A rental firm needs a heavy-lift cargo multirotor drone for hillside farms, huts and line crews. It carries supplies on a rope to places that no vehicle reaches. Customers fly it after a short course, so it will be landed hard, left in the rain and packed in a hurry. The firm's mechanic has hand tools and a van.

The firm already owns batteries and slings, and the aircraft must take them:
- **Packs:** 52.22 V, 38 Ah, 1984 Wh, 11.3 kg. Each is 316 × 152 mm and 279 mm high, with a channel 66 mm wide and 10 mm deep up each end. Two are carried.
- **Slings:** 10 m of 10 mm rope, ending in a ring of 7 mm wire with a 23 mm bore. The pilot must be able to drop the load in flight.

A single motor failure must not drop the aircraft. If all lift is lost, it must stop its rotors and come down slowly.

| Need | Target or limit |
|---|---|
| Yearly volume | 2000 |
| Cargo | 30 kg; 400 N pull on the sling in gusts |
| Flight time with that cargo | 18 min |
| Battery power in loaded hover | 13 kW |
| Mass with packs, no cargo | 65 kg |
| Rotor speed at nominal voltage (noise) | 2500 rpm at most |
| Landing pad, ready to fly | 3.5 × 3.5 m |
| Van door, packed | 1.4 m wide, 1.3 m high |
| Hard landing without cargo | 3 g |
| Weather | −20 to 45 °C, rain |
| Change a propeller or motor controller on site | 15 min |
| Factory cost, without packs | €12,000 |

## Design

**What 30 kg on a rope asks for**

The pieces and wiring add up to an estimated 75 kg, so I size for 105 kg at take-off. That is 1030 N, or 129 N for each of eight rotors. For gusts and climbs I allow 320 N per rotor. A 3 g landing without cargo puts 75 × 9.81 × 3 / 4 = 552 N on each leg.

**Eight rotors on four corners**

| Layout | Disc area | Verdict |
|---|---|---|
| Four single rotors, 1.7 m | 9.1 m² | More area, but one failed motor loses a corner |
| Eight in an even ring on the 3.5 m pad, 1.02 m at most | 6.5 m² | Little more area, and eight arms to fold |
| Four coaxial pairs, 1.375 m | 5.9 m² | Chosen; the lower rotors work in disturbed air |

Motors stand 1620 mm apart across and 1490 mm lengthwise. They are canted 5°, which brings the lower discs within about 100 mm of each other.

**Three metres through a van door**

Removable arms would put power connectors in customers' hands, so the arms fold with their cables inside. A hinge at the frame would pack narrower. I put it 520 mm from the motor instead of at the root, 760 mm away, which cuts its bending moment by a third.

The pins lean 8° at the front and 43° at the rear, so the rear arms fold over the front ones. Lift then tries to fold a rear arm: 640 N × 0.52 m × sin 43° = 227 N·m. A hook 94 mm from the pin holds it with 2.4 kN, and a sprung pin locks the hook's lever.

About 6 kg hangs outside the hinge, so a released rear arm weighs 6 × 9.81 × 0.52 × sin 43° = 21 N·m on the pin. Bronze brake washers set to 30 N·m hold it wherever it is let go, until they wear (step 2 below).

The arm tube is 60 × 2 mm carbon. At the root clamp, 640 N × 725 mm / 5114 mm³ gives 91 MPa, before the holes.

**A frame that clamps**

Two cast crossmembers, each split level with the arms, grip the arm tubes and both side beams. Their halves stand 0.4 mm apart, so the bolts squeeze tube and not casting. The frame bolts stand beside the hollow beams and squeeze them, so they are held to 3 N·m.

The parachute sits in the middle, between the packs. Its launcher is screwed to two ties under the side beams, and the opening parachute pulls them up against the beams. Packs underneath would crowd the sling; here they lift straight out.

The legs are 40 × 1.5 mm tube. The foot's heel lies 133 mm outside and 76 mm beyond the bracket's mouth, a lever of 153 mm, so 552 × 153 / 1683 mm³ = 50 MPa.

**Motors without gears**

Gears would add wear and oil. Torque grows with the square of the diameter, so the motor is flat: a 152 × 14 mm stator. Its 10 N·m lasting torque asks about 20 kPa of shear in the air gap; the peak is 15 N·m. At 48 rpm/V it reaches 2507 rpm unloaded at 52.22 V.

Loaded hover takes an estimated 280 A, or 14.6 kW and 1.8 kW per motor. The lasting torque covers that above 1750 rpm; the true hover speed must be measured.

Two 6003 bearings carry each rotor. A 320 N spring keeps them loaded; on the lower rotors, thrust at the peak allowed would just cancel it. If forward flight moves the lift off centre by a tenth of the diameter, the shaft sees 320 × 0.1375 = 44 N·m.

**Blades that customers will break**

Laid-up carbon blades would be stiffer, but 32,000 a year do not suit the cost aim. I mould them in glass-filled nylon as a hollow box with a bonded cover. Each weighs about 0.2 kg, so it pulls 0.2 × 0.3 m × 262² = 4.1 kN at 2500 rpm. The M8 pivot bolt, in double shear, sees 41 MPa. The nylon eye and shank are weaker and also bend under the lift; their fatigue and creep must still be worked out.

**Letting go of the load**

A pin through the sling's ring is drawn by a bought actuator. With friction of 0.8 in the dry ring and 0.27 in gritty bushes, 400 N of load needs 430 N; the actuator gives 600 N. A load cell above shows the cargo's weight.

The camera's tilt motor gives 0.03 N·m; its 40 g head, 10 mm off centre, needs 0.004 N·m.

**Pieces and processes**

| Pieces | Material | Process and what it asks |
|---|---|---|
| Crossmembers, hinge halves, motor mounts, bells, carriers, tees, cases | A380 | Die cast with draft; hinge and motor seats machined |
| Side beams, load beam, ties, clevis | 6061-T6 | Extruded, sawn, drilled: constant section |
| Skids, rails, crossbars | 6061-T6 | Tube, bent or sawn |
| Latch levers | 6061-T6 | Forged, hook milled |
| Shafts | Stainless 420 | Turned, hardened, ground |
| Blades, pack guides, radar pedestal | PA6-GF30 | Injection moulded |
| Nose and tail covers, radome, parachute tub | ASA | Injection moulded; stands sunlight |
| Seals, feet | EPDM | Compression moulded; flexible at −20 °C |
| Avionics trays, hatches | 5052-H32 | Laser cut; stamped |

Bought in: arm tubes, stators and magnet rings, bearings, parachute, radars, cameras, actuator and fasteners.

**Power and cables**

Each pack feeds a hub in its own crossmember. Pairs of 25 mm² through both side beams join the hubs, so either pack can feed all motors; 280 A from one pack still has to be tested. A 10 mm² pair and a signal cable run to each speed controller, with 62 mm of slack for the fold. Each motor draws 35 A in hover behind a 60 A fuse.

**Assembly and service**

1. Clamp up the landing gear and hang the sling.
2. Lay in the lower crossmember halves, side beams and hubs.
3. Lay in the arms, wired on the bench, and bolt down the upper halves.
4. Fit controllers, avionics, parachute and covers.
5. Check the turning directions; fit propellers and packs.

Four M5 screws, reached past the top plate's waist, free a whole propeller. Four M3 screws and plugs free a speed controller.

**Against the brief**

| Target | Verdict |
|---|---|
| 2000 a year | Castings, mouldings and extrusions suit it |
| 30 kg, 400 N | To be tested; release 430 N of 600 N, load beam about 8 MPa |
| 18 min | Missed: 3968 Wh / 14.6 kW = 16 min, and a harsher estimate gives 14, both with the packs run flat |
| 13 kW | Missed: 14.6 kW, perhaps 16.9 |
| 65 kg | Missed: about 75 kg |
| 2500 rpm | Not shown yet: 2507 rpm unloaded at 52.22 V. Load lowers that, but a fresh pack raises it, so the speed controllers must cap it at 2500 rpm; the cap isn't in the model |
| 3.5 m pad | Met: about 3.01 × 2.89 m |
| Van door | To be tested: estimated 1.22 m wide, 1.15 m high |
| 3 g landing | To be tested; leg tube 50 MPa |
| Weather | To be tested |
| Packs and slings | Ring met: it takes the 8 mm pin. Packs to be tested: guides leave only 0.15 mm a side, and less as the nylon takes up water, so the play must grow to cover that and the tolerances of packs and castings |
| One motor out | To be tested, and perhaps missed with full cargo: with the lift shared afresh between the corners, five motors give 8 / 6 = 1.33 times their hover thrust, so 10 N·m in hover becomes 13 N·m, or 15.4 on the harsher estimate, against a 15 N·m peak; holding the heading can take more. Flight control must therefore be programmed to set the cargo down at once and then land, since even without it 10 × 8 / 6 × 75 / 105 = 9.5 N·m is too close to the lasting 10 N·m to fly on with |
| All lift lost | To be tested; parachute bought for 115 kg. The rotors are stopped over CAN and by opening both packs' main switches. That cuts the launcher's 12 V too, so the parachute board must store the charge to fire it, which isn't shown |
| 15 min change | To be tested; thread lock on the hub and controller screws takes hours to cure, so they need nylon patches instead |
| €12,000 | Not costed, and must be before release; moulded blades, die castings and one motor for all eight places serve it |

Weak spot, still open: the frame and leg bolts (3 N·m) and root bolts (6 N·m) need a torque driver. Ask the firm whether its mechanic has one; if not, the beams and tubes need inserts that bear hand-tightened bolts.

To do next; none of it is in the model that follows, and all of it holds up its release:

1. Blade flutter is estimated at only about 2950 rpm; if the cap fails, a full pack gives 58.8 × 48 = 2822 rpm. Stiffen the blades against twist, at the length that step 4 gives them, and spin-test them past that.
2. Hinge brakes need resetting as they wear, or an arm drops on someone. Taller disc-spring stacks alone won't prevent it, for the fork's lugs must bend inward to follow the wear. The washers need 30 / (2 × 0.3 × 0.009 m) = 5.6 kN for 30 N·m. A lug 23 mm wide, 7.2 mm thick and 12 mm long, its root taken as rigid, asks about 88 kN per millimetre, so 0.02 mm of wear a side takes 1.8 kN and leaves 20 N·m. Work out a brake whose squeeze the lugs don't take up; it must stay above 21 N·m between services, and higher still for the heavier arms of step 4.
3. One motor out with full cargo takes the others past their lasting 10 N·m and, on the harsher estimate, to 13.3 × 16.9 / 14.6 = 15.4 N·m, past their peak. Choose a stronger motor and test how long it bears that: it must be long enough to set the cargo down.
4. Enlarge the rotors to 1.54 m: 14.6 × 1.375 / 1.54 = 13.0 kW, or 18 min with no landing reserve, which must come from a lighter aircraft, though the harsher estimate still gives 15.1 kW, and needs the aircraft at 65 kg as well: 15.1 × (95 / 105)^1.5 = 13.0 kW, to be measured in hover. They turn slower, so the motors need 1.54 / 1.375 = 1.12 times the torque, lasting and peak, and longer arms crowd the van door.
5. Castings and wiring must lose 10 kg, plus what the larger rotors and motors add; the flight time hangs on it too. That they can has yet to be shown.

design.py (build123d, millimetres) builds the pieces and their assembly, and ends with product, the parts list, where each made piece names the folder of its shop programs. Part 1 of 4:

FILE: design.py
"""Heavy-lift cargo multirotor: four folding arms, eight coaxial rotors, two packs, parachute and sling."""
import math
from typing import NamedTuple

from build123d import *


ADD, CUT, KEEP = Mode.ADD, Mode.SUBTRACT, Mode.INTERSECT
UP, DOWN = (0, 0, 1), (0, 0, -1)
SIDES = (1, -1)
QUARTERS = [(1, -1), (-1, -1), (-1, 1), (1, 1)]  # corners M1 to M4; the nose points to -y
PITCH = {3: 0.5, 4: 0.7, 5: 0.8, 6: 1.0, 8: 1.25, 10: 1.5}
DRAFT = 1.5
CLAMP_GAP = 0.2  # each half of a split clamp stands this far off the middle


def sin(degrees):
    return math.sin(math.radians(degrees))


def cos(degrees):
    return math.cos(math.radians(degrees))


def tan(degrees):
    return math.tan(math.radians(degrees))


def circle_of(radius, count, start=0):
    return [(radius * cos(start + 360 * k / count), radius * sin(start + 360 * k / count)) for k in range(count)]


def corners(x, y):
    return [(sx * x, sy * y) for sx, sy in QUARTERS]


def both_sides(points):
    return [(side * x, y) for x, y in points for side in SIDES]


# Arms. Places along an arm are measured inward from the motor axis.
MOTOR_X, MOTOR_Y, ARM_Z = 810, 745, 690
ARM_ANGLE, MOTOR_CANT = 34, 5
FRONT_CANT, REAR_CANT, FOLD = 8, 43, 124
TUBE_D, TUBE_WALL = 60, 2
TUBE_END, MOUNT_KEY, HINGE_AT, ROOT_AT = 195, 286, 520, 760
ROOT_IN, ROOT_OUT, ROOT_KEY, KEY_D = 45, 35, 16, 6
PLUG_XS, PLUG_L, PLUG_BORE, PLUG_VENT_R, PLUG_SQUEEZE = (10 - ROOT_AT - ROOT_IN, -TUBE_END - 30), 10, 17, 18, 0.6

# Motor. Heights are measured from the arm's axis.
MOTOR_R, FOOT_Z, RIM_Z, SKIRT_Z, DECK_Z, BELL_TOP, HUB_Z = 84, 47, 63, 67, 99, 103, 121
SPIGOT_D, SPIGOT_Z, FOOT_BOSS_Z = 56, 44, 53
STATOR_D, STATOR_BORE, STATOR_Z, STATOR_H, COIL_OVERHANG = 152, 112, 74, 14, 2.4
SLOTS, POLES, AIR_GAP, YOKE_D, YOKE_TOP = 36, 42, 0.7, 163, STATOR_Z + STATOR_H + 1
MAGNET_T, MAGNET_W, MAGNET_BED = 2, 9.5, 0.1  # the steel yoke takes the rest of the room
SHAFT_D, BEARING_D, BEARING_W, BEARING_Z = 17, 35, 10, (80, 44)  # bearing 6003
SEAT_TOP = BEARING_Z[0] + BEARING_W
SEAT_D, SPIGOT_FACE = BEARING_D - 0.02, SPIGOT_Z + 0.3  # an N7 seat; the rings stand proud of it, so that the cover clamps them
SHAFT_END, SHAFT_HEAD_D, SHAFT_HEAD_H, SHAFT_PRESS, SHAFT_BORE, SHAFT_BORE_DEPTH = 41, 20, 3, 0.04, 12, 70
GROOVE_D, GROOVE_W, WAVE_H = 16.2, 1.1, 2.5  # DIN 471 groove
LEAD_R = 68
FOOT_SCREWS, CAP_SCREWS, FAN_SCREWS, HUB_SCREWS = circle_of(40, 4, 45), circle_of(23, 3), circle_of(71, 4, 22.5), corners(11, 18)
CAP_T, FAN_TOP = 2.5, 119

# Propeller
ROTOR_D, PIVOT_R, PLATE_T, PLATE_END_R, WASHER_T, ROOT_T, ROOT_R, BUSH_D, BUSH_BORE = 1375, 48, 4, 20, 1, 15, 21, 12, 8.2
HUB_PLATE_T = 6  # it carries the blades' bending, which reverses once a turn in forward flight
BLADE_SPRING = (12.2, 25, 1.1)  # DIN 2093, as fitted: 530 N on the friction washers
BUSH_H, WASHER_D, BLADE_SWING = ROOT_T + 2 * WASHER_T + BLADE_SPRING[2], 36, (126, 120)  # a blade swings back and forward as far as the hub screws
BLADE_BOLT_L, BLADE_BOLT_SHANK = 40, 25  # both plates bear on the plain shank
# From the pivot: chord, thickness, pitch angle, share of the chord ahead of the blade's axis, and ahead of its thickest place.
BLADE_ROWS = [(8, 36, 13.2, 0, 0.5, 0.4), (34, 40, 12.8, 1, 0.5, 0.38), (62, 52, 10.6, 8, 0.46, 0.32), (100, 73, 10.6, 17, 0.42, 0.24),
              (150, 88, 11, 19, 0.4, 0.2), (220, 87, 10.6, 16, 0.4, 0.2), (300, 79, 9.6, 13, 0.4, 0.2), (400, 66, 7.8, 10.5, 0.4, 0.2), (500, 53, 5.7, 8.5, 0.4, 0.2),
              (570, 42, 4.2, 7.5, 0.38, 0.2), (615, 31, 3, 7, 0.3, 0.2), (ROTOR_D / 2 - PIVOT_R, 19, 1.8, 7, 0.1, 0.2)]
# The thick part is a hollow box, closed by a cover in a rebate. Each room: its ends, the ledge beside it, the face that its floor follows, and how far above
BLADE_HOLLOW, BLADE_REBATE = ((40, 455), 3, 1, -2.1), ((38, 520), 0, -1, 1.6)
ROOT_SLOT_W, ROOT_SLOT_PITCH, EYE_HUB_R, EYE_RIM_R = 2.4, 5.6, 8.7, 17.5
EYE_FLOOR, SHANK_FLOORS = 4, (0.6, 2.4, 3.2, 3.4, 3.2, 2)  # the slots' floors follow the blade's back
LAP_RIB = (40, 2.4)  # four of the shank's ribs run on into the box, and the cover's root is bonded to them
BOX_NOSE, BOX_TAIL = 0.03, 0.4  # shares of the chord: ahead of the rebate, and from the thickest place to its rear edge
ROTOR_PHASE = [-38, 38, -38, -38, 38, 83, 38, -38]  # blades against their arm: upper, lower of M1 to M4

# Motor mount and speed controller
MOUNT_WALL, DRUM_R, NECK_R, NECK_END, COLLAR_R, COLLAR_END, PLINTH_Z = 2, 61, 38, 268, 33.5, 305, 39
MOUNT_EARS, EAR_Y, EAR_H, GROMMET_D, SADDLE_X = (-287, -198, 51), 43, 10, 20, -TUBE_END - 4
MOUNT_SCREWS = [(x, side * EAR_Y) for x in MOUNT_EARS for side in SIDES]
SEAM_T, SEAM_W, GROMMET_BORE, GROMMET_Z = 0.6, 4, 12, FOOT_Z - 3.5
ESC_X, ESC_L, ESC_W, ESC_H, ESC_FIN_H = -179, 166, 68, 10, 9
FOAM_T, GASKET_T, ESC_STOP_D = 1.5, 1, 6  # foam gaskets free, and squeezed down to their stops
ESC_BOARD, ESC_BOARD_Z, PAD_T, PAD_SQUEEZE, BOARD_T = (142, 56), 6, 2, 0.2, 1.6
ESC_SCREWS, ESC_BOARD_SCREWS, BOARD_HOLE = corners(77, 27), corners(66.5, 23.5), 3.2
ESC_FEED_X, ESC_FEED_YS, ESC_PHASE_X, ESC_PHASE_YS, BULLET_HOLE, BULLET_ROOM = 13, (5.5, -5.5), 39.5, (-13, 0, 13), 7, 11  # sockets for 5.5 mm bullet plugs
ESC_BULLETS = [(ESC_FEED_X, y) for y in ESC_FEED_YS] + [(ESC_PHASE_X, y) for y in ESC_PHASE_YS]

# Arm hinge: x along the arm from the joint face, y toward the pin
BLOCK, BLOCK_L, SLEEVE_D, SLEEVE_L, SOCKET_D, TUBE_STOP, RIVET_X = 70, 52, 66.5, 95, 60.3, 22, 72
PIN_Y, PIN_D, PIN_L, LUG_R, LUG_T, LUG_STOCK, LUG_ROOT = 47, 10, 80, 11.5, 7.2, 0.5, BLOCK / 2 + 0.2
HINGE_GATE = (30, 2.5)
# Disc springs under the bolt's head squeeze both brake washers. The shoulder runs free into a wide washer, so the lock nut sets the brake: to 30 N m
BRAKE_T, BRAKE_PLAY, HINGE_BUSH_D, HINGE_BUSH_L, STACK_WASHER, STACK_H = 2, 0.02, 12, 12, (10.5, 20, 2), 8
FORK_LUG_Z = (BLOCK - LUG_T) / 2
KNUCKLE_LUG_Z = FORK_LUG_Z - LUG_T - BRAKE_T - BRAKE_PLAY
SPACER_PLAY = 0.12  # the bolt draws the knuckle's lugs onto the spacer
HINGE_SPACER = (HINGE_BUSH_D + 0.1, 16, 2 * KNUCKLE_LUG_Z - LUG_T - SPACER_PLAY)
LATCH_Y, LATCH_X, CATCH_X, LATCH_PIN_D, LATCH_PIN_L, LATCH_T, LATCH_LIFT, LATCH_L = -47, 18, -12, 8, 30, 14, 16, 130
HOOK_X, HOOK_TIP, HOOK_STOCK, HOOK_R, HOOK_ROOT = CATCH_X - LATCH_X - LATCH_PIN_D / 2, 4.5, 1, 2.5, -4.3  # from the lever's pivot
SAFETY_X, SAFETY_Y, SAFETY_D, SAFETY_THREAD, SAFETY_PITCH, SAFETY_STROKE = 36, -51.3, 5, 8, 1, 6
LATCH_LUG_IN, LATCH_LUG_OUT, LATCH_HEEL = 7.2, 14.4, 11.4
CATCH_HEAD_D, CATCH_STUD_D, CATCH_THROW, CATCH_TOP, CATCH_END = 10, 5, 0.6, 22, -22  # eccentric catch pin
SPRING_X, SPRING_Y, SPRING_D, SPRING_WIRE, SPRING_L, SPRING_FREE = 44, -33.5, 8, 1, 25, 32
LOCK_X, LOCK_Y, LOCK_D, LOCK_PITCH, LOCK_L = -18, LATCH_Y + HOOK_TIP + 0.5, 5, 0.5, 17  # 0.5 from the tip of the shut hook

# Centre frame. Both halves of a crossmember are drawn as the rear top, about the arms' plane.
CROSS_IN, CROSS_OUT, CROSS_H, CROSS_WALL, HORN_END, HORN_W = 228, 358, 38, 2.4, 160.5, 59
CROSS_RIBS, CROSS_DRAINS = (268, 318), both_sides([(82, 240), (82, 293), (82, 335), (137, 338)])
BEAM_X, BEAM_W, BEAM_H, BEAM_L, BEAM_WEB, BEAM_FLANGE, BEAM_TIE_Y = 197, 30, 70, 440, 1.6, 4, 105
FRAME_TOP, FRAME_BOTTOM, BEAM_TOP, BEAM_BOTTOM = ARM_Z + CROSS_H, ARM_Z - CROSS_H, ARM_Z + BEAM_H / 2, ARM_Z - BEAM_H / 2
ROOT = Pos(MOTOR_X, MOTOR_Y) * Rot(0, 0, ARM_ANGLE) * Pos(-ROOT_AT, 0)
LEG_Y, LEG_BOLT = 190, 22
BRIDGE, BRIDGE_CORE, BRIDGE_H = (56, 11.4), (20, 5), 10  # a hollow bridge carries each pair of frame bolts over the side beam
LEG_BOLTS = both_sides([(BEAM_X + x, LEG_Y + y) for x, y in corners(LEG_BOLT, LEG_BOLT)])
ROOT_WEB, ROOT_WEB_Y = (ROOT_IN - 5, 3.4), -33.3  # ties the arm's inner saddle to its root bolt's boss
ROOT_BOLTS = both_sides([tuple((ROOT * Pos(-8, side * 39)).position)[:2] for side in SIDES])
TRAY_SCREWS, COVER_SCREWS = both_sides([(62, 300), (62, 344)]), both_sides([(108, 285), (108, 340)])
HUB_BOARD, HUB_BOARD_Y, HUB_BOARD_Z, HUB_BOARD_SCREWS = (132, 107), 289, 667, corners(46, 49)
HATCH, HATCH_Y, HATCH_T, HATCH_STOP_D, HATCH_SCREWS = (170, 124), 292, 2, 8, both_sides([(77, 240), (77, 300), (77, 344)])
HATCH_TOP = FRAME_TOP + GASKET_T + HATCH_T
SOCKET_Y, SOCKET_SIZE, SOCKET_TOP, SOCKET_FLOAT = 245, (62, 16), 737, 1.5
SOCKET_BLADES, SOCKET_PINS, SOCKET_SCREWS = (both_sides([(x, SOCKET_Y) for x in xs]) for xs in ((9, 15, 21), (27,), (38,)))
TAIL_XS, TAIL_HOLE = (-28, -20, -12, 12, 20, 28), 5  # the socket's solder tails
# Studs on the hub board: for each side the upper (1) and lower (-1) motor, and the tie to the other hub (0)
STUD_X, STUD_PITCH, STUD_BLOCK, STUD_SEAT, STUD_L, TERMINAL_T = 48, 14, 10, 3, 10, 1.2
STUD_PINS = (4.435, 1.85)  # pitch and hole of the stud's solder pins
STUD_YS = [(k - 2.5) * STUD_PITCH for k in range(6)]
HUB_TERMINALS = {(side, level, net): (side * STUD_X, y) for side in SIDES
                 for y, (level, net) in zip(STUD_YS, [(level, net) for level in (0, 1, -1) for net in ("VBAT", "GND")])}
STUDS = list(HUB_TERMINALS.values())
COMB_WALL, COMB_H, COMB_FOOT = 1.5, 10, 2

# Landing gear and sling
LEG_D, LEG_WALL, SPLAY, SKID_Z, SKID_BEND, LEG_SOCKET, LEG_START, LEG_PINS = 40, 1.5, 14, 25, 100, 100, 14, (42, 72)
LEG_TILT = math.degrees(math.atan(math.sqrt(2) * tan(SPLAY)))
LEG_RAKE = math.degrees(math.asin(tan(SPLAY) * cos(LEG_TILT)))
BAR_D, BAR_WALL, BAR_START, FRONT_BAR_Z, REAR_BAR_Z, RAIL_Z = 28, 1.5, 26, 388, 297, 343
RAIL_SLOPE, RAIL_BEND, RAIL_TOP_HALF = 55, 56, 54
TEE_WALL, TEE_BAND, TEE_REACH, TEE_EAR_H, TEE_GUSSET = 2.5, 40, 72, 8, 50
FOOT_L, FOOT_BORE = 70, LEG_D + 0.1
HEEL_L = 70  # under the skid's bend, so that the aircraft stands with two arms folded
LOAD_BEAM, LOAD_BEAM_TOP, LOAD_TIE_XS = (536, 36, 65), 477, (170, 110)
LOAD_SLOT = (100, 16)
LOAD_FLANGE, LOAD_RIB = 2.5, (10, 7)
RAIL_TOP_Z = LOAD_BEAM_TOP + BAR_D / 2
STRAP_L, STRAP_SCREW, STRAP_FOOT, STRAP_GAP = 30, 22, 5, 0.5
CELL_H, CELL_BOLT, CLEVIS, CLEVIS_SLOT, CLEVIS_WEB, RELEASE_DROP, RELEASE_STROKE = 30, 10, (40, 40, 50), 16, 10, 36, 24
RELEASE_BUSH = (8.06, 10, (CLEVIS[1] - CLEVIS_SLOT) / 2)
CLEVIS_Z = LOAD_BEAM_TOP - LOAD_BEAM[2] - CELL_H
RING_R, RING_WIRE, ROPE_D, TERRAIN_X = 15, 7, 10, 18

# Covers: each facet is a plane through three corners of the right side; y runs outward
COVER_WALL, SEAM_Z, COVER_BACK, COVER_HALF, ROOF_Z, CHIN_Z = 2, FRAME_BOTTOM, 262, 182, 785, 588
NOSE_TIP, NOSE_BROW, NOSE_CHEEK, NOSE_JAW = (84, 520, SEAM_Z), (42, 505, 713), (160, 440, SEAM_Z), (45, 470, CHIN_Z)
TAIL_TIP, TAIL_BROW, TAIL_CHEEK, TAIL_JAW = (100, 500, SEAM_Z), (78, 488, 750), (160, 440, SEAM_Z), (60, 430, CHIN_Z)
FLANK_END, CREASE_R = (COVER_HALF, 380, SEAM_Z), 5

# Avionics
TRAY_T, TRAY_HALF, TRAY_BACK, TRAY_FRONT, TRAY_WING = 4, 109, 288, 482, (368, 436)  # it rings well above the blades' beat
MODULE_X, MODULE_Y, MODULE_BOARD, MODULE_SCREWS, MODULE_STAND, MODULE_H = 56, 402, (100, 60), corners(45, 25), 8, 11
MODULE_Z = FRAME_BOTTOM + MODULE_STAND
RADAR_Y, RADOME_D, RADOME_Z, RADAR_Z, RADOME_TOP, RADOME_POCKET = 328, 110, 776, 784, 947, 10
RADAR_SCREWS, RADOME_SCREWS, RADAR_LEAD = circle_of(36, 3, 30), circle_of(42, 4, 45), (0, 40)
CAMERA_Y, CAMERA_Z, CAMERA_SCREWS = 468, 606, both_sides([(18, 0)])
STEREO_Y, STEREO_DROP, STEREO_EYES = 392, FRAME_BOTTOM - TRAY_T - CHIN_Z, [(0, -30), (0, 30)]
POST_X, POST_D, POST_H, POST_SCREW_Y, WHIP_AT = 176, 58, 66, 30, 705

# Packs and parachute
PACK, PACK_BODY, PACK_Y, PACK_Z, PACK_LEDGE, PACK_CHANNEL = (316, 152, 279), 120, 164, 522, 765, (10, 66)
GUIDE_BOTTOM, GUIDE_SCREW_YS, GUIDE_HORN_SCREW, GUIDE_FOOT = 660, (124, 145), (176, 184), 4
GUIDE_WALL, GUIDE_RIBS, GUIDE_PLAY, GUIDE_LEAD, GUIDE_DRAFT, PACK_FLARE = 3.4, (9, 30), 0.15, (6, 20), 0.6, 3
GUIDE_FACE = PACK[0] / 2 - PACK_CHANNEL[0] + GUIDE_PLAY - BEAM_X
TUB, TUB_H, LID_H, TUB_EARS, TIE_Y, TIE = (270, 176), 105, 42, corners(141, 52), 55, (24, 26, 3)
LAUNCHER_SCREWS, LID_SLOPE = corners(100, TIE_Y), 7


# Features. Each works on the part that is being built.

class Bore(NamedTuple):
    """A machined hole: "drill", "ream", or "tap" (d and depth are the thread's)."""
    at: tuple
    along: tuple
    d: float
    depth: float
    kind: str = "drill"
    fine: float = 0

    @property
    def pitch(self):
        return self.fine or PITCH[self.d]

    @property
    def drilled(self):
        """Diameter and depth of the drill that goes first."""
        if self.kind == "tap":
            return round(self.d - self.pitch, 1), self.depth + 2 * self.pitch
        return (round(self.d - 0.2, 1), self.depth + 1) if self.kind == "ream" else (self.d, self.depth)


def bores(points, z, along, d, depth, kind="drill"):
    return [Bore((x, y, z), along, d, depth, kind) for x, y in points]


def drill(holes):
    for hole in holes:
        d, depth = hole.drilled
        start = Plane(hole.at, z_dir=hole.along)
        tool = Solid.make_cylinder(d / 2, depth, start) + Solid.make_cone(d / 2, 0, 0.3 * d, start.offset(depth))
        add(tool + Solid.make_cylinder(hole.d / 2, hole.depth, start), mode=CUT)


def bosses(points, d, z0, z1, draft=DRAFT, mode=ADD):
    """Round bosses or cored holes, d across at z0 and narrowing toward z1."""
    height, way = abs(z1 - z0), UP if z1 > z0 else DOWN
    planes = [Plane((x, y, z0), z_dir=way) for x, y in points]
    add([Solid.make_cone(d / 2, d / 2 - height * tan(draft), height, p) if draft else Solid.make_cylinder(d / 2, height, p) for p in planes], mode=mode)


def discs(points, d, z0, z1, mode=ADD):
    bosses(points, d, z0, z1, 0, mode)


def rod(start, along, d, length, mode=ADD):
    add(Solid.make_cylinder(d / 2, length, Plane(start, z_dir=along)), mode=mode)


def pads(points, size, radius, z0, z1, draft=DRAFT, mode=ADD, turn=0):
    """Rounded blocks or pockets, of that size at z0 and narrowing toward z1."""
    with BuildSketch(mode=Mode.PRIVATE) as plan:
        RectangleRounded(*size, radius) if radius else Rectangle(*size)
    planes = [Plane((x, y, z0), (cos(turn), sin(turn), 0), UP if z1 > z0 else DOWN) for x, y in points]
    extrude([plane * plan.face() for plane in planes], abs(z1 - z0), taper=draft, mode=mode)


def blocks(points, size, z0, z1, radius=0, mode=ADD):
    pads(points, size, radius, z0, z1, 0, mode)


def outline(points, radius=0, plane=Plane.XY):
    """A face through the points; a third number rounds that corner."""
    flat = [p[:2] for p in points]
    if sum(a[0] * b[1] - a[1] * b[0] for a, b in zip(flat, flat[1:] + flat[:1])) < 0:
        flat.reverse()
    with BuildSketch(mode=Mode.PRIVATE) as sketch:
        Polygon(*flat, align=None)
        for point in points:
            if r := point[2] if len(point) > 2 else radius:
                fillet(sketch.vertices().sort_by_distance((*point[:2], 0))[0], r)
    return plane * sketch.face()


def turned(profile, mode=ADD):
    """Revolves (radius, z) points about z."""
    revolve(outline(profile, plane=Plane.XZ), Axis.Z, mode=mode)


def ribs(angles, r0, r1, z, heights, thick, mode=ADD):
    """Radial ribs that stand on z, with their heights at r0 and at r1."""
    ends = []
    for r, height, inward in zip((r0, r1), heights, SIDES):
        lean = abs(height) * tan(1)
        ends.append(Wire.make_polygon([(r, -thick / 2, z), (r, thick / 2, z), *((r + inward * lean, side * (thick / 2 - lean), z + height) for side in SIDES)]))
    rib = Solid.make_loft(ends, ruled=True)
    add([rib.rotate(Axis.Z, angle) for angle in angles], mode=mode)


def fins(points, length, z, height, thick=2):
    """Cooling fins along y, with sloping ends."""
    fin = Solid.make_loft([Wire.make_rect(thick, length, Plane.XY.offset(z)), Wire.make_rect(0.65 * thick, length - 1.6 * height, Plane.XY.offset(z + height))], ruled=True)
    add([Pos(x, y) * fin for x, y in points])


def row(count, pitch, y=0, x=0):
    return [(x + (k - (count - 1) / 2) * pitch, y) for k in range(count)]


def top_edges(part):
    return part.faces().sort_by(Axis.Z)[-1].outer_wire().edges()


def point(place, x=0, y=0, z=0):
    return [round(v, 3) for v in (place * Pos(x, y, z)).position]


def way(place, x=0, y=0, z=0):
    return [round(v, 6) for v in (place * Pos(x, y, z)).position - place.position]


CENTRE = [(0, 0)]


# Motor

CARRIER_HOLES = bores(FOOT_SCREWS, FOOT_BOSS_Z, DOWN, 6.6, 7) + bores(CAP_SCREWS, SPIGOT_FACE, UP, 3, 7, "tap")


def well_drains():
    """Windows through the foot of the stator's seat, one between each two ribs, let rain out of the well."""
    with BuildPart(mode=Mode.PRIVATE) as part:
        for angle in (30, 150, 210, 330):
            pads(circle_of(STATOR_BORE / 2 + 1, 1, angle), (12, 7), 2, FOOT_Z - 1, FOOT_Z + 6, 3, turn=angle)
    return part.part


def carrier_casting():
    floor, seat = FOOT_Z + 2, STATOR_BORE / 2
    with BuildPart() as part:
        turned([(17.2, SPIGOT_FACE - 0.5), (SPIGOT_D / 2 + 0.4, SPIGOT_FACE - 0.5), (SPIGOT_D / 2 + 0.6, FOOT_Z - 0.4), (60, FOOT_Z - 0.4), (61, FOOT_Z),
                (79, FOOT_Z, 2), (MOTOR_R - 0.4, 53, 3), (MOTOR_R, RIM_Z), (MOTOR_R - 1.6, RIM_Z), (MOTOR_R - 2.2, 53.6, 2), (78, floor, 1),
                (seat + 1.9, floor, 1), (seat + 1.5, STATOR_Z + 0.4), (seat + 0.6, STATOR_Z + 0.4), (seat + 0.3, STATOR_Z + STATOR_H),
                (seat - 1.4, STATOR_Z + STATOR_H), (seat - 2.1, floor, 1), (21.2, floor, 1), (20.4, SEAT_TOP + 3), (14.9, SEAT_TOP + 3),
                (15.1, SEAT_TOP - 0.5), (16.5, SEAT_TOP - 0.5)])
        ribs(range(0, 360, 90), 19.5, seat - 1, floor - 0.5, (28, 16), 2.4)
        bosses(FOOT_SCREWS, 14, floor - 0.5, FOOT_BOSS_Z)
        bosses(CAP_SCREWS, 8, floor - 0.5, 55)
        bosses(circle_of(LEAD_R + 1, 18, 180)[1:], 13, FOOT_Z - 1, floor + 1, 3, CUT)  # air inlets and drains
        bosses([(-LEAD_R, 0)], 17, FOOT_Z - 1, floor + 1, 3, CUT)  # phase leads
        add(well_drains(), mode=CUT)
    return part.part


def make_stator_carrier():
    with BuildPart() as part:
        add(carrier_casting())
        turned([(0, 40), (62, 40), (62, FOOT_Z), (SPIGOT_D / 2 - 0.05, FOOT_Z), (SPIGOT_D / 2 - 0.05, SPIGOT_FACE + 0.5), (SPIGOT_D / 2 - 0.55, SPIGOT_FACE),
                (SEAT_D / 2 + 0.5, SPIGOT_FACE), (SEAT_D / 2, SPIGOT_FACE + 0.5), (SEAT_D / 2, SEAT_TOP), (0, SEAT_TOP)], CUT)
        seat, top = STATOR_BORE / 2 - 0.03, STATOR_Z + STATOR_H
        turned([(seat, STATOR_Z), (60, STATOR_Z), (60, top), (seat - 0.4, top), (seat, top - 0.4)], CUT)
        drill(CARRIER_HOLES)
    return part.part


BELL_HOLES = bores(HUB_SCREWS, HUB_Z, DOWN, 5, 14, "tap") + bores(FAN_SCREWS, BELL_TOP, DOWN, 3, 6, "tap")
BELL_NOSE = SEAT_TOP + WAVE_H


def bell_casting():
    with BuildPart() as part:
        turned([(YOKE_D / 2 - 0.3, SKIRT_Z), (MOTOR_R, SKIRT_Z), (MOTOR_R - 0.6, BELL_TOP, 1.5), (66.2, BELL_TOP), (66, DECK_Z), (YOKE_D / 2 - 0.9, DECK_Z, 1)])
        turned([(0, BELL_NOSE - 0.5), (11.3, BELL_NOSE - 0.5), (11.6, DECK_Z), (29, DECK_Z), (28.8, DECK_Z + 3), (13.5, DECK_Z + 3), (13, HUB_Z + 0.5), (0, HUB_Z + 0.5)])
        ribs([22.5 + 45 * k for k in range(8)], 12, 67, DECK_Z, (13, 3.8), 4.5)
        bosses(HUB_SCREWS, 11, DECK_Z + 1, HUB_Z + 0.5)
        bosses(HUB_SCREWS, 3.9, HUB_Z + 0.5, HUB_Z - 14, 1.5, CUT)
        bosses(HUB_SCREWS, 6, DECK_Z, DECK_Z + 4, 3, CUT)
        bosses(CENTRE, SHAFT_D - 0.6, BELL_NOSE - 0.5, HUB_Z + 1, 1, CUT)
    return part.part


def make_rotor_bell():
    with BuildPart() as part:
        add(bell_casting())
        turned([(78, SKIRT_Z), (YOKE_D / 2 + 0.5, SKIRT_Z), (YOKE_D / 2, SKIRT_Z + 0.5), (YOKE_D / 2, YOKE_TOP), (78, YOKE_TOP)], CUT)
        turned([(0, SEAT_TOP - 1), (14, SEAT_TOP - 1), (14, BELL_NOSE), (SHAFT_D / 2, BELL_NOSE), (SHAFT_D / 2, HUB_Z - 0.6), (SHAFT_D / 2 + 0.6, HUB_Z), (30, HUB_Z), (30, HUB_Z + 1), (0, HUB_Z + 1)], CUT)
        drill(BELL_HOLES)
    return part.part


def make_cooling_cover():
    """A shrouded fan. Its roof closes round the hub and the blades' nuts, so that its air comes through the windings."""
    with BuildPart() as part:
        turned([(MOTOR_R - 0.5, 107), (MOTOR_R - 0.8, 115, 2), (78, FAN_TOP, 2), (13.7, FAN_TOP), (13.8, FAN_TOP - 1.6), (77.4, FAN_TOP - 1.6), (MOTOR_R - 2.4, 114.2), (MOTOR_R - 2.1, 107)])
        ribs([22.5 + 18 * k for k in range(20) if k % 5], 66.5, 77, FAN_TOP - 1, (BELL_TOP - FAN_TOP + 1,) * 2, 1.5)
        bosses(FAN_SCREWS, 7.8, FAN_TOP - 1, BELL_TOP, 1)
        bosses(FAN_SCREWS, 3.7, BELL_TOP, FAN_TOP, 0.6, CUT)
        for points, d in ((HUB_SCREWS, 11.4), (PIVOTS, 16.5)):
            bosses(points, d, FAN_TOP - 1.6, FAN_TOP, 3, CUT)
    return part.part


def make_bearing_cover():
    with BuildPart() as part:
        turned([(0, 37.5), (16.6, 37.5, 2), (17, SPIGOT_Z - CAP_T, 1), (27.2, SPIGOT_Z - CAP_T), (27.4, SPIGOT_Z), (15.2, SPIGOT_Z), (14.8, 39.3, 1), (0, 39.3)])
        bosses(CAP_SCREWS, 3.8, SPIGOT_Z, SPIGOT_Z - CAP_T, 3, CUT)
    return part.part


def make_motor_shaft():
    r, seat, head, top = SHAFT_D / 2, (SHAFT_D + SHAFT_PRESS) / 2, SHAFT_HEAD_D / 2 - 0.05, HUB_Z + SHAFT_HEAD_H
    with BuildPart() as part:
        turned([(0, SHAFT_END), (r - 0.5, SHAFT_END), (r, SHAFT_END + 0.5), (r, SPIGOT_Z - GROOVE_W), (GROOVE_D / 2, SPIGOT_Z - GROOVE_W), (GROOVE_D / 2, SPIGOT_Z),
                (r, SPIGOT_Z), (r, BELL_NOSE + 2), (seat, BELL_NOSE + 3), (seat, HUB_Z), (head, HUB_Z), (head, top), (0, top)])
        drill([Bore((0, 0, SHAFT_END), UP, SHAFT_BORE, SHAFT_BORE_DEPTH)])
    return part.part


def ring(bore, outside, height):
    with BuildPart() as part:
        with BuildSketch():
            Circle(outside / 2)
            Circle(bore / 2, mode=CUT)
        extrude(amount=height)
    return part.part


SPACER = (31, BEARING_D - 0.2, BEARING_Z[0] - BEARING_Z[1] - BEARING_W)


def make_bearing_spacer():
    return ring(*SPACER)


def make_stator():
    top = STATOR_Z + STATOR_H
    with BuildPart() as part:
        with BuildSketch(Plane.XY.offset(STATOR_Z)):
            Circle(STATOR_D / 2)
            Circle(STATOR_D / 2 - 1.5, mode=CUT)
            with PolarLocations(STATOR_D / 2, SLOTS, 180 / SLOTS):
                Rectangle(6, 2.5, mode=CUT)
            with PolarLocations(67, SLOTS):
                Rectangle(16, 5)
            Circle(STATOR_BORE / 2 + 4)
            Circle(STATOR_BORE / 2, mode=CUT)
        extrude(amount=STATOR_H)
        with BuildSketch(Plane.XY.offset(STATOR_Z - COIL_OVERHANG)):
            with PolarLocations(67.5, SLOTS):
                Rectangle(12, 9.8)
        extrude(amount=top - STATOR_Z + 2 * COIL_OVERHANG)
    return part.part


def make_magnet_ring():
    face = STATOR_D / 2 + AIR_GAP
    with BuildPart() as part:
        with BuildSketch(Plane.XY.offset(STATOR_Z - 1)):
            Circle(YOKE_D / 2 - 0.03)
            Circle(face + MAGNET_T - MAGNET_BED, mode=CUT)
            with PolarLocations(face + MAGNET_T / 2, POLES):
                Rectangle(MAGNET_T, MAGNET_W)
        extrude(amount=YOKE_TOP - STATOR_Z + 1)
    return part.part


def make_circlip():
    with BuildPart() as part:
        add(ring(GROOVE_D, 21.5, 1))
        blocks([(10, 0)], (8, 3), 0, 1, mode=CUT)
    return part.part


# Propeller

PIVOTS = both_sides([(PIVOT_R, 0)])
HUB_PLATE_HOLES = [(SHAFT_HEAD_D + 0.1, (0, 0))] + [(8.2, p) for p in PIVOTS]
HUB_SCREW_HOLES = bores(HUB_SCREWS, HUB_PLATE_T, DOWN, 5.5, HUB_PLATE_T + 1)
TOP_PLATE_HOLES = [(8.2, p) for p in CENTRE + PIVOTS]


def plate_outline(waist):
    end = PIVOT_R + PLATE_END_R
    quarter = [(end, PLATE_END_R, 16), (34, PLATE_END_R, 10), (20, waist, 10)]
    half = quarter + [(-x, y, r) for x, y, r in reversed(quarter)]
    return half + [(-x, -y, r) for x, y, r in half]


HUB_PLATE, TOP_PLATE = plate_outline(28), plate_outline(12)


def clamp_plate(edge, holes, thickness):
    with BuildPart() as part:
        extrude(outline(edge), thickness)
        for d, at in holes:
            discs([at], d, 0, thickness, CUT)
    return part.part


def hub_plate_blank():
    return clamp_plate(HUB_PLATE, HUB_PLATE_HOLES, HUB_PLATE_T)


def make_hub_plate():
    return drilled(hub_plate_blank(), HUB_SCREW_HOLES)


def make_top_plate():
    return clamp_plate(TOP_PLATE, TOP_PLATE_HOLES, PLATE_T)


def make_pivot_bush():
    return ring(BUSH_BORE, BUSH_D - 0.1, BUSH_H)


def make_friction_washer():
    return ring(BUSH_D, WASHER_D, WASHER_T)


def blade_point(station, hand, share, face):
    """A point of the section, a share of the chord behind the leading edge; face 1 is the back, -1 the belly, 0 the camber line."""
    x, chord, thick, pitch, ahead, crest = station
    half = (thick / 2 - 0.45 * crest) * math.sqrt(share / crest) * (abs(1 - share) / (1 - crest)) ** (0.5 / crest - 0.5) + 0.45 * share
    y, z = (ahead - share) * chord, min(pitch, 8) * 0.018 * chord * share * (1 - share) + face * half
    return Vector(x, hand * (y * cos(pitch) - z * sin(pitch)), y * sin(pitch) + z * cos(pitch))


BLADE_HOLES = bores(CENTRE, ROOT_T / 2, DOWN, BUSH_D, ROOT_T + 1, "ream")


def shank_cores(hand):
    """Eye and shank are cored from below, between ribs that run unbroken along the blade."""
    with BuildPart(mode=Mode.PRIVATE) as part:
        for (y, _), shank_floor in zip(row(len(SHANK_FLOORS), ROOT_SLOT_PITCH), SHANK_FLOORS):
            hub, rim = (math.sqrt(max(r ** 2 - y ** 2, 0)) for r in (EYE_HUB_R, EYE_RIM_R))
            in_eye = [(-rim, -hub, EYE_FLOOR), (hub, rim, EYE_FLOOR)] if hub else [(-rim, rim, EYE_FLOOR)]
            for start, end, floor in [*in_eye, (hub, BLADE_REBATE[0][0] - 1.5, shank_floor)]:
                pads([((start + end) / 2, hand * y)], (end - start, ROOT_SLOT_W), 1.1, -ROOT_T, floor, 1)
    return part.part


def blade_skin(hand):
    """hand 1 lifts when it turns anticlockwise, seen from above."""
    sections = []
    for station in BLADE_ROWS:
        points = [blade_point(station, hand, (1 - cos(18 * k)) / (1 - cos(144)), math.copysign(1, k)) for k in range(-8, 9)]
        sections.append(Wire([Edge.make_spline(points, parameters=list(range(17))), Edge.make_line(points[-1], points[0])]))
    return Solid.make_loft(sections)


def blade_room(hand, ends, ledge, face, rise, taper=0):
    """A pocket that opens to the belly."""
    sections, depth = [], 25
    for station in BLADE_ROWS:
        _, chord, thick, pitch, _, crest = station
        front, rear = (share + (side * ledge - 0.3 * (face + 1) * thick * tan(pitch)) / chord for share, side in zip((BOX_NOSE, crest + BOX_TAIL), SIDES))
        floor = [blade_point(station, hand, front + (rear - front) * k * (k + 3) / 54, face) + Vector(0, 0, rise) for k in range(7)]
        rim = [at + Vector(0, side * hand * depth * tan(taper), -depth) for at, side in ((floor[-1], -1), (floor[0], 1))]
        sections.append(Wire([Edge.make_spline(floor, parameters=list(range(7))), *Wire.make_polygon([floor[-1], *rim, floor[0]], close=False).edges()]))
    length = outline([(x + side * z * tan(taper), z) for x, side in zip(ends, SIDES) for z in (-50, 50)[::side]], plane=Plane.XZ.offset(100))
    return Solid.make_loft(sections) & Solid.extrude(length, (0, 200, 0))


def blade_cover(hand):
    with BuildPart() as part:
        add(blade_skin(hand))
        add(blade_room(hand, *BLADE_REBATE), mode=KEEP)
    return part.part


def blade_moulding(hand):
    with BuildPart() as part:
        turned([(0, -ROOT_T / 2), (ROOT_R - 0.15, -ROOT_T / 2), (ROOT_R, 0), (ROOT_R - 0.15, ROOT_T / 2), (0, ROOT_T / 2)])
        add(blade_skin(hand))
        for side in SIDES:
            bosses(CENTRE, BUSH_D - 0.5, side * ROOT_T / 2, 0, 1, CUT)
        add(shank_cores(hand), mode=CUT)
        add(blade_room(hand, *BLADE_REBATE), mode=CUT)
        with BuildPart(mode=CUT):
            add(blade_room(hand, *BLADE_HOLLOW, DRAFT))
            pads([(BLADE_REBATE[0][0] + LAP_RIB[0] / 2, hand * k * ROOT_SLOT_PITCH) for k in range(-1, 3)], LAP_RIB, 1.1, -ROOT_T / 2, ROOT_T, -1, CUT)
    return part.part


def blade(hand):
    with BuildPart() as part:
        add(blade_moulding(hand))
        drill(BLADE_HOLES)
    return part.part


def make_blade_ccw():
    return blade(1)


def make_blade_cw():
    return blade(-1)


# Motor mount and speed controller

MOUNT_ESC_SCREWS = [(ESC_X + x, y) for x, y in ESC_SCREWS]
MOUNT_HOLES = (bores(FOOT_SCREWS, FOOT_Z, DOWN, 6, 14, "tap") + bores(MOUNT_ESC_SCREWS, PLINTH_Z + GASKET_T, DOWN, 3, 9.5, "tap")
               + bores([(x, EAR_Y) for x in MOUNT_EARS], EAR_H, DOWN, 5.5, EAR_H + 1) + bores([(x, -EAR_Y) for x in MOUNT_EARS], EAR_H, DOWN, 5, EAR_H + 2, "tap"))


def mount_skin():
    with BuildPart() as part:
        pads([(-150, 0)], (228, ESC_W + 3), 7, 0, PLINTH_Z)
        bosses(CENTRE, 2 * DRUM_R, 0, FOOT_Z + 0.5)
        ribs((90, 135, 225, 270), DRUM_R - 3, DRUM_R + 3, 0, (FOOT_Z - 2,) * 2, 3)
        pads([(-60, 0)], (48, 34), 12, 0, FOOT_Z - 0.5)
        rod((-20, 0, 0), (-1, 0, 0), 2 * NECK_R, NECK_END - 24)
        add(Solid.make_cone(NECK_R, COLLAR_R, 6, Plane((4 - NECK_END, 0, 0), z_dir=(-1, 0, 0))))
        rod((-NECK_END, 0, 0), (-1, 0, 0), 2 * COLLAR_R, COLLAR_END - NECK_END + 1)
        pads([(x, side * (EAR_Y - 6)) for x in MOUNT_EARS for side in SIDES], (11.5, 24), 5.5, 0, EAR_H)
        pads([(200 - COLLAR_END, 0)], (400, 200), 0, CLAMP_GAP, 60, mode=KEEP)
    return part.part


def mount_casting():
    w = MOUNT_WALL
    with BuildPart() as part:
        add(mount_skin())
        with BuildPart(mode=CUT):
            pads([(-150, 0)], (228 - 2 * w, ESC_W + 3 - 2 * w), 5, 0, PLINTH_Z - 2.5)
            bosses(CENTRE, 2 * (DRUM_R - w), 0, FOOT_Z - 3.5)
            pads([(-60, 0)], (48 - 2 * w, 34 - 2 * w), 10, 0, FOOT_Z - 3.5)
            rod((-20, 0, 0), (-1, 0, 0), 2 * (NECK_R - w), NECK_END - 26)
            pads([(-61, 0)], (400, 200), 0, 0, 60, mode=KEEP)
            pads([(SADDLE_X, 0)], (5.5, 90), 0, PLINTH_Z, -1, mode=CUT)  # inner saddle
            bosses(FOOT_SCREWS, 13, FOOT_Z, FOOT_Z - 11, mode=CUT)
            for x, y in ESC_SCREWS:
                pads([(ESC_X + x - (3 if x < 0 else 0), y * 1.15)], (14 if x < 0 else 8, 16), 3.5, PLINTH_Z, PLINTH_Z - 7, mode=CUT)
        rod((-TUBE_END + 5, 0, 0), (-1, 0, 0), TUBE_D, COLLAR_END, CUT)
        bosses([(-MOUNT_KEY, 0)], KEY_D - 0.1, TUBE_D / 2 + 1, TUBE_D / 2 - TUBE_WALL, 1)
        bosses(MOUNT_ESC_SCREWS, ESC_STOP_D, PLINTH_Z, PLINTH_Z + GASKET_T, 5)
        for side in SIDES:  # a window for the board on each side of the saddle
            near, far = SADDLE_X + side * 2.8, ESC_X + side * (ESC_BOARD[0] / 2 - 1)
            pads([((near + far) / 2, 0)], (abs(far - near), ESC_BOARD[1]), 4, PLINTH_Z - 2.5, PLINTH_Z + 1, 3, CUT)
        bosses(FOOT_SCREWS, 4.5, FOOT_Z - 11, FOOT_Z + 1, 1.5, CUT)
        bosses(MOUNT_SCREWS, 3.7, 0, EAR_H, 1.5, CUT)
        bosses(CENTRE, SPIGOT_D - 0.8, FOOT_Z - 4, FOOT_Z + 1, 3, CUT)
        bosses([(-LEAD_R, 0)], GROMMET_D + 0.3, FOOT_Z - 4, FOOT_Z + 1, 2, CUT)
    return part.part


def make_mount_half():
    with BuildPart() as part:
        add(mount_casting())
        discs(CENTRE, 2 * DRUM_R, FOOT_Z, FOOT_Z + 1, CUT)
        discs(CENTRE, SPIGOT_D, FOOT_Z - 5, FOOT_Z, CUT)
        drill(MOUNT_HOLES)
    return part.part


ESC_CASE_HOLES = bores(ESC_SCREWS, ESC_H, DOWN, 3.4, ESC_H + 1) + bores(ESC_BOARD_SCREWS, ESC_BOARD_Z, UP, 3, 5.5, "tap")
# Pockets in the case and windows in the pad keep 2.5 mm of air behind the bullet sockets
BULLET_ROOMS = [((x, 0), (BULLET_ROOM, 2 * max(ys) + BULLET_ROOM)) for x, ys in ((ESC_FEED_X, ESC_FEED_YS), (ESC_PHASE_X, ESC_PHASE_YS))]


def esc_case_casting():
    ceiling = ESC_BOARD_Z + PAD_T - PAD_SQUEEZE
    with BuildPart() as part:
        pads(CENTRE, (ESC_L, ESC_W), 6, 0, ESC_H, 2)
        fillet(top_edges(part), 1.5)
        with BuildPart(mode=CUT):
            pads(CENTRE, (ESC_L - 4.4, ESC_W - 4.4), 4, 0, ceiling, 3)
            pads([(x * 1.04, y * 1.12) for x, y in ESC_SCREWS], (14, 14.5), 3.5, ceiling + 1, -1, 3, CUT)
            bosses(ESC_BOARD_SCREWS, 7, ceiling + 1, ESC_BOARD_Z, 3, CUT)
        for at, size in BULLET_ROOMS:
            pads([at], size, 4, ceiling, ceiling + 0.7, 10, CUT)
        bosses(ESC_BOARD_SCREWS, 7.5, ESC_H - 1, ESC_H + 6, 3)
        fins(row(7, 18), ESC_W - 5, ESC_H, ESC_FIN_H, 4.5)
    return part.part


def make_esc_case():
    with BuildPart() as part:
        add(esc_case_casting())
        drill(ESC_CASE_HOLES)
    return part.part


GASKET_EDGE = [(x, y, 6) for x, y in corners(ESC_L / 2, ESC_W / 2)]
GASKET_WINDOW = [(x, y, 4) for x, y in corners(ESC_BOARD[0] / 2, ESC_BOARD[1] / 2 + 1)]
PAD_EDGE = [(x, y, 3) for x, y in corners(61, 26)]
PAD_WINDOWS = [[(at[0] + x, y, 4) for x, y in corners(size[0] / 2, size[1] / 2)] for at, size in BULLET_ROOMS]


def make_esc_gasket():
    with BuildPart() as part:
        extrude(outline(GASKET_EDGE), FOAM_T)
        extrude(outline(GASKET_WINDOW), FOAM_T, mode=CUT)
        discs(ESC_SCREWS, ESC_STOP_D + 0.5, 0, FOAM_T, CUT)
    return part.part


def make_thermal_pad():
    with BuildPart() as part:
        extrude(outline(PAD_EDGE), PAD_T)
        extrude([outline(window) for window in PAD_WINDOWS], PAD_T, mode=CUT)
    return part.part


def seam_outline():
    """A band that follows the wall of the mount round its drum, with an eye at each screw."""
    collar, saddle, tip = MOUNT_EARS
    eye = lambda x, before, after: [(x - 5.5, before), (x - 5.5, EAR_Y + 5.5, 4), (x + 5.5, EAR_Y + 5.5, 4), (x + 5.5, after)]
    arc = lambda r, angles: [(r * cos(angle), r * sin(angle)) for angle in angles]
    inner_r, inner_y = DRUM_R - SEAM_W, NECK_R - SEAM_W
    outside = [(1 - COLLAR_END, TUBE_D / 2), (1 - COLLAR_END, COLLAR_R), *eye(collar, COLLAR_R, COLLAR_R), (-2 - NECK_END, COLLAR_R), (4 - NECK_END, NECK_R), *eye(saddle, NECK_R, NECK_R),
               (-math.sqrt(DRUM_R ** 2 - NECK_R ** 2), NECK_R), *arc(DRUM_R, range(135, 50, -10)), *eye(tip, 0, 26)[2:], *arc(DRUM_R, (20, 12, 4))]
    inside = [*arc(inner_r, range(5, 140, 10)), (-math.sqrt(inner_r ** 2 - inner_y ** 2), inner_y), (12 - NECK_END, inner_y), (8 - NECK_END, TUBE_D / 2)]
    other = lambda points: [(x, -y, *r) for x, y, *r in reversed(points)]
    return outside + other(outside) + other(inside) + inside


def make_mount_gasket():
    """Fills the seam between the mount's halves."""
    with BuildPart() as part:
        extrude(outline(seam_outline()), SEAM_T)
        discs(MOUNT_SCREWS, 5.5, 0, SEAM_T, CUT)
    return part.part


def make_lead_grommet():
    """Grips the motor's three leads in their glue-lined shrink sleeve."""
    r, bore = GROMMET_D / 2 + 0.2, GROMMET_BORE / 2
    with BuildPart() as part:
        turned([(bore, -1.5, 0.6), (r + 1.3, -1.5), (r + 1.3, 0), (r, 0), (r - 0.1, 3), (8.2, 3), (bore, 0, 0.6)])
    return part.part


# Arm tubes and hinge

def arm_tube(length, key_at, twist):
    """Carbon tube along x from its hinge end: rivet holes there, and key holes turned by the twist."""
    with BuildPart() as part:
        rod((0, 0, 0), (1, 0, 0), TUBE_D, length)
        rod((0, 0, 0), (1, 0, 0), TUBE_D - 2 * TUBE_WALL, length, CUT)
        discs([(RIVET_X - TUBE_STOP, 0)], 4.1, -TUBE_D, TUBE_D, CUT)
        with Locations((key_at, 0, 0)):
            Cylinder(KEY_D / 2, 2 * TUBE_D, rotation=(twist, 0, 0), mode=CUT)
    return part.part


def make_inner_tube(twist, whip):
    with BuildPart() as part:
        add(arm_tube(ROOT_AT + ROOT_IN - HINGE_AT - TUBE_STOP, ROOT_AT - ROOT_KEY - HINGE_AT - TUBE_STOP, twist))
        if whip:
            rod((WHIP_AT - HINGE_AT - TUBE_STOP, 0, 0), (0, -1, -tan(twist)), 6, TUBE_D, CUT)  # level, on the pin's side
    return part.part


def make_outer_tube(twist):
    return arm_tube(HINGE_AT - TUBE_STOP - TUBE_END, HINGE_AT - TUBE_STOP - MOUNT_KEY, twist)


def make_tube_seal():
    """Sits tight in the outer tube, grips the harness and shuts the motor mount."""
    outer, inner = TUBE_D / 2 - TUBE_WALL + PLUG_SQUEEZE, PLUG_BORE / 2
    half = [(inner, 0), (inner + 0.2, PLUG_L / 2), (inner + 2.5, PLUG_L / 2), (inner + 3, 1.6), (outer - 3.5, 1.6), (outer - 3, PLUG_L / 2), (outer - 0.8, PLUG_L / 2), (outer, 0)]
    with BuildPart() as part:
        turned(half + [(r, -z) for r, z in half[-2:0:-1]])
    return part.part


def make_tube_plug():
    """Grips the harness at the arm's root; the thin leads pass beside it."""
    with BuildPart() as part:
        add(make_tube_seal())
        discs(circle_of(PLUG_VENT_R, 4), 9, -2, 2, CUT)
    return part.part


def lugs(face, z, thick):
    """A pair of lugs at +z and -z, drafted both ways from the joint face."""
    lean = 70 * tan(1)
    wedge = outline([(-70, lean - thick / 2), (0, -thick / 2), (70, lean - thick / 2), (70, thick / 2 - lean), (0, thick / 2), (-70, thick / 2 - lean)], plane=Plane.XZ.offset(100))
    lug = Solid.extrude(Pos(0, 0, -thick) * face, (0, 0, 2 * thick)) & Solid.extrude(wedge, (0, 200, 0))
    add([Pos(0, 0, side * z) * lug for side in SIDES])


def hinge_sleeve():
    """Block and tube socket, along z from the joint face."""
    with BuildPart() as part:
        pads(CENTRE, (BLOCK, BLOCK), 8, 0, BLOCK_L, 1)
        bosses(CENTRE, SLEEVE_D, BLOCK_L, SLEEVE_L, 1)
    return part.part


def socket_core(out):
    return Solid.make_cone(SOCKET_D / 2 - 0.25, SOCKET_D / 2 - 1.3, SLEEVE_L, Plane((out * SLEEVE_L, 0, 0), z_dir=(-out, 0, 0)))


def harness_notch(out):
    """Lets the harness come close to the pin as the arm folds."""
    return Solid.extrude(outline([(0, -16), (out * (TUBE_STOP - 2), -15, 6), (out * (TUBE_STOP - 2), 15, 6), (0, 16)], plane=Plane.XZ), (0, BLOCK, 0))


def hinge_casting(out, lug_z, pin_x, stop):
    """Half a hinge, with its socket toward x = out. A stop horn on the lugs ends the fold."""
    reach = PIN_Y - BLOCK / 2
    crest = PIN_Y + (reach / cos(180 - FOLD) if stop else LUG_R)
    with BuildSketch() as lug:
        with Locations((0, PIN_Y)):
            Circle(LUG_R)
        add(outline([(0, 25), (out * (BLOCK_L - 3), 26.5), (out * (BLOCK_L - 4), 35), (out * 10, crest - 2), (0, crest)]))
        if stop:
            add(outline([(0, crest), (0, PIN_Y), (-out * LUG_R * sin(FOLD), PIN_Y - LUG_R * cos(FOLD))]))
    with BuildPart() as part:
        add(hinge_sleeve().rotate(Axis.Y, out * 90))
        lugs(lug.face(), lug_z, LUG_T + 2 * LUG_STOCK)
        pocket = outline([(31, 31, 5), (31, 16.2, 2), (16.2, 31, 2)], plane=Plane((out * BLOCK_L, 0, 0), (0, 1, 0), (-out, 0, 0)))
        extrude([pocket.rotate(Axis.X, angle) for angle in range(0, 360, 90)], BLOCK_L - 4, taper=1.2, mode=CUT)
        latch_lug = outline([(0, -32), (0, LATCH_Y - 13.5), (pin_x + out * 8, LATCH_Y - 12.5, 7), (pin_x + out * 14, -32)])
        lugs(latch_lug, (LATCH_LUG_IN + LATCH_LUG_OUT) / 2, LATCH_LUG_OUT - LATCH_LUG_IN)
        if not stop:
            with Locations((out * HINGE_GATE[1] / 2, 0, BLOCK / 2)):
                Box(HINGE_GATE[1], HINGE_GATE[0], 2 * LUG_STOCK)  # gate pad, trimmed level with the lugs
        add(socket_core(out), mode=CUT)
        add(harness_notch(out), mode=CUT)
    return part.part

def hinge_holes(pin_d, out):
    return [Bore((0, PIN_Y, BLOCK / 2 + 1), DOWN, pin_d, BLOCK + 3, "ream"), *(Bore((out * RIVET_X, 0, side * SLEEVE_D / 2), (0, 0, -side), 4.1, 6) for side in SIDES)]


CATCH_Y = LATCH_Y - CATCH_THROW
FORK_HOLES = [*hinge_holes(PIN_D, -1), Bore((CATCH_X, CATCH_Y, 15), DOWN, CATCH_HEAD_D, 10, "ream"), Bore((CATCH_X, CATCH_Y, -15), UP, CATCH_STUD_D + 0.1, 10),
              Bore((LOCK_X, -BLOCK / 2, 0), (0, 1, 0), LOCK_D, 8, "tap", LOCK_PITCH)]
SAFETY_Z = LATCH_LUG_OUT - (SAFETY_X - 6) * tan(1)
KNUCKLE_HOLES = [*hinge_holes(HINGE_BUSH_D, 1), Bore((LATCH_X, LATCH_Y, 15), DOWN, LATCH_PIN_D, 31, "ream"),
                 Bore((SPRING_X, -BLOCK / 2, 0), (0, 1, 0), SPRING_D + 0.2, BLOCK / 2 + SPRING_Y),
                 Bore((SAFETY_X, SAFETY_Y, LATCH_LUG_OUT), DOWN, SAFETY_THREAD, 9, "tap", SAFETY_PITCH)]


def fork_casting():
    return hinge_casting(-1, FORK_LUG_Z, CATCH_X, False)


def knuckle_casting():
    return hinge_casting(1, KNUCKLE_LUG_Z, SAFETY_X, True)


def hinge_half(casting, out, lug_z, holes):
    with BuildPart() as part:
        add(casting)
        rod((out * TUBE_STOP, 0, 0), (out, 0, 0), SOCKET_D, SLEEVE_L, CUT)
        with Locations([(0, LUG_ROOT + 20, side * lug_z + face * (LUG_T / 2 + 1)) for side in SIDES for face in SIDES]):
            Box(2 * BLOCK_L, 40, 2, mode=CUT)  # both faces of each lug are milled
        drill(holes)
    return part.part


def make_hinge_fork():
    return hinge_half(fork_casting(), -1, FORK_LUG_Z, FORK_HOLES)


def make_hinge_knuckle():
    return hinge_half(knuckle_casting(), 1, KNUCKLE_LUG_Z, KNUCKLE_HOLES)


LATCH_HOLES = [Bore((0, 0, LATCH_T / 2), DOWN, LATCH_PIN_D + 0.1, LATCH_T + 1, "ream"),
               Bore((SPRING_X - LATCH_X, -5, 0), (0, -1, 0), SPRING_D + 0.5, LATCH_Y - SPRING_Y + SPRING_L - 5)]


def latch_forging():
    """About its pivot: a hook with a lead-in at one end, a thumb lever at the other. While the arm is folded the heel rests on the knuckle."""
    hook, tip = HOOK_X + HOOK_STOCK, HOOK_TIP + HOOK_STOCK
    tail = (-LATCH_Y - TUBE_D / 2 - 3 - (LATCH_L - 3) * sin(LATCH_LIFT)) / cos(LATCH_LIFT) + 3  # meets the tube at full lift
    shape = outline([(hook, tip, 1), (HOOK_X - 4, tip, 2), (HOOK_X - 15, -9, 2), (HOOK_X - 9, -14, 4), (6, -14, 20), (24, -18, 20), (64, -18, 20), (112, tail - 7, 20),
                     (LATCH_L, tail - 7, 3), (LATCH_L, tail, 3), (112, tail, 20), (64, -11, 20), (44, -11, 6), (36, -7, 4), (14, -7, 4), (7, 8, 6),
                     (-12, LATCH_HEEL, 4), (-17, LATCH_HEEL, 1.5), (-18, -4, 3), (hook, -4, 2)])
    with BuildPart() as part:
        extrude(shape, LATCH_T / 2)
        draft(part.faces().sort_by(Axis.Z)[1:-1], Plane.XY, 3)
        mirror(about=Plane.XY)
    return part.part


def make_latch_lever():
    with BuildPart() as part:
        add(latch_forging())
        blocks([(HOOK_X + HOOK_R, HOOK_ROOT + HOOK_R + 10)], (2 * HOOK_R, 20), -LATCH_T, LATCH_T, mode=CUT)  # the hook's face and tip are milled
        discs([(HOOK_X + HOOK_R, HOOK_ROOT + HOOK_R)], 2 * HOOK_R, -LATCH_T, LATCH_T, CUT)
        blocks([(HOOK_X, HOOK_TIP + 5)], (20, 10), -LATCH_T, LATCH_T, mode=CUT)
        drill(LATCH_HOLES)
    return part.part


def make_latch_spring():
    return ring(SPRING_D - 2 * SPRING_WIRE, SPRING_D, SPRING_L)


def make_hinge_bush():
    """Stands proud of both faces of its lug, and centres the brake washer and the spacer."""
    return ring(PIN_D + 0.04, HINGE_BUSH_D, HINGE_BUSH_L)


def make_hinge_spacer():
    return ring(*HINGE_SPACER)


def make_brake_washer():
    """Bonded to the knuckle; its bevel leads it into the fork."""
    bore = HINGE_BUSH_D / 2 + 0.05
    with BuildPart() as part:
        turned([(bore, 0), (LUG_R, 0), (LUG_R, BRAKE_T - 0.6), (LUG_R - 0.6, BRAKE_T), (bore, BRAKE_T)])
    return part.part


def make_spring_stack():
    """Two sets of three nested disc springs, rim to rim, as fitted."""
    dish = 0.25
    with BuildPart() as part:
        turned([(5.1, 0), (6, 0), (LUG_R, dish), (LUG_R, STACK_H - dish), (6, STACK_H), (5.1, STACK_H)])
    return part.part


def make_safety_plunger():
    with BuildPart() as part:
        extrude(outline(circle_of(5 / cos(30), 6)), 5)
        discs(CENTRE, SAFETY_THREAD, -6, 0)
        discs(CENTRE, SAFETY_D + 0.1, -6, 5, CUT)
    return part.part


def make_safety_pin():
    """Stands behind the latch lever until its knob is pulled."""
    r, tip = SAFETY_D / 2, -6 - SAFETY_STROKE
    with BuildPart() as part:
        turned([(0, tip), (r - 0.5, tip), (r, tip + 0.5), (r, 5), (5, 5), (5, 9), (8, 12), (8, 16, 2), (0, 16)])
    return part.part


CATCH_SHOULDER = LATCH_LUG_IN - (CATCH_X + LATCH_PIN_D / 2) * tan(1)
CATCH_HOLES = [Bore((0, -CATCH_HEAD_D / 2, CATCH_TOP - 4), (0, 1, 0), 3, CATCH_HEAD_D + 1)]


def make_catch_pin():
    """The hook bears on an eccentric. A bar in the cross hole turns it until the hinge has no play, and a nut locks it."""
    head, stud = CATCH_HEAD_D / 2 - 0.025, CATCH_STUD_D / 2
    with BuildPart() as part:
        turned([(0, CATCH_SHOULDER), (head, CATCH_SHOULDER), (head, CATCH_TOP), (0, CATCH_TOP)])
        discs([(0, CATCH_THROW)], LATCH_PIN_D, -CATCH_SHOULDER, CATCH_SHOULDER)
        turned([(0, CATCH_END), (stud - 0.5, CATCH_END), (stud, CATCH_END + 0.5), (stud, -CATCH_SHOULDER), (0, -CATCH_SHOULDER)])
        drill(CATCH_HOLES)
    return part.part


# Centre frame

ROOT_HEADS = [ROOT_BOLTS[0], ROOT_BOLTS[3]]  # the other two come from the other half
ROOT_THREADS = [(-x, y) for x, y in ROOT_HEADS]
HUB_POSTS = [(x, HUB_BOARD_Y + y) for x, y in HUB_BOARD_SCREWS]
BRIDGES = both_sides([(BEAM_X, LEG_Y + side * LEG_BOLT) for side in SIDES])
CROSS_HOLES = bores(ROOT_HEADS, CROSS_H, DOWN, 6.6, CROSS_H + 1) + bores(ROOT_THREADS, CLAMP_GAP, UP, 6, 18.5, "tap") + bores(COVER_SCREWS, CROSS_H, DOWN, 4, 10.5, "tap")
CROSS_BASE_HOLES = (bores(LEG_BOLTS, CROSS_H, DOWN, 6.6, CROSS_H + 1) + CROSS_HOLES
                    + bores(TRAY_SCREWS, CROSS_H, DOWN, 4, 10.5, "tap") + bores(HUB_POSTS, ARM_Z - HUB_BOARD_Z, UP, 3, 8, "tap"))
CROSS_TOP_HOLES = (bores(LEG_BOLTS, CROSS_H + BRIDGE_H, DOWN, 6.6, CROSS_H + BRIDGE_H + 1) + CROSS_HOLES
                   + bores(HATCH_SCREWS, CROSS_H + GASKET_T, DOWN, 4, 10.5, "tap") + bores(both_sides([GUIDE_HORN_SCREW]), CROSS_H, DOWN, 4, 10.5, "tap"))
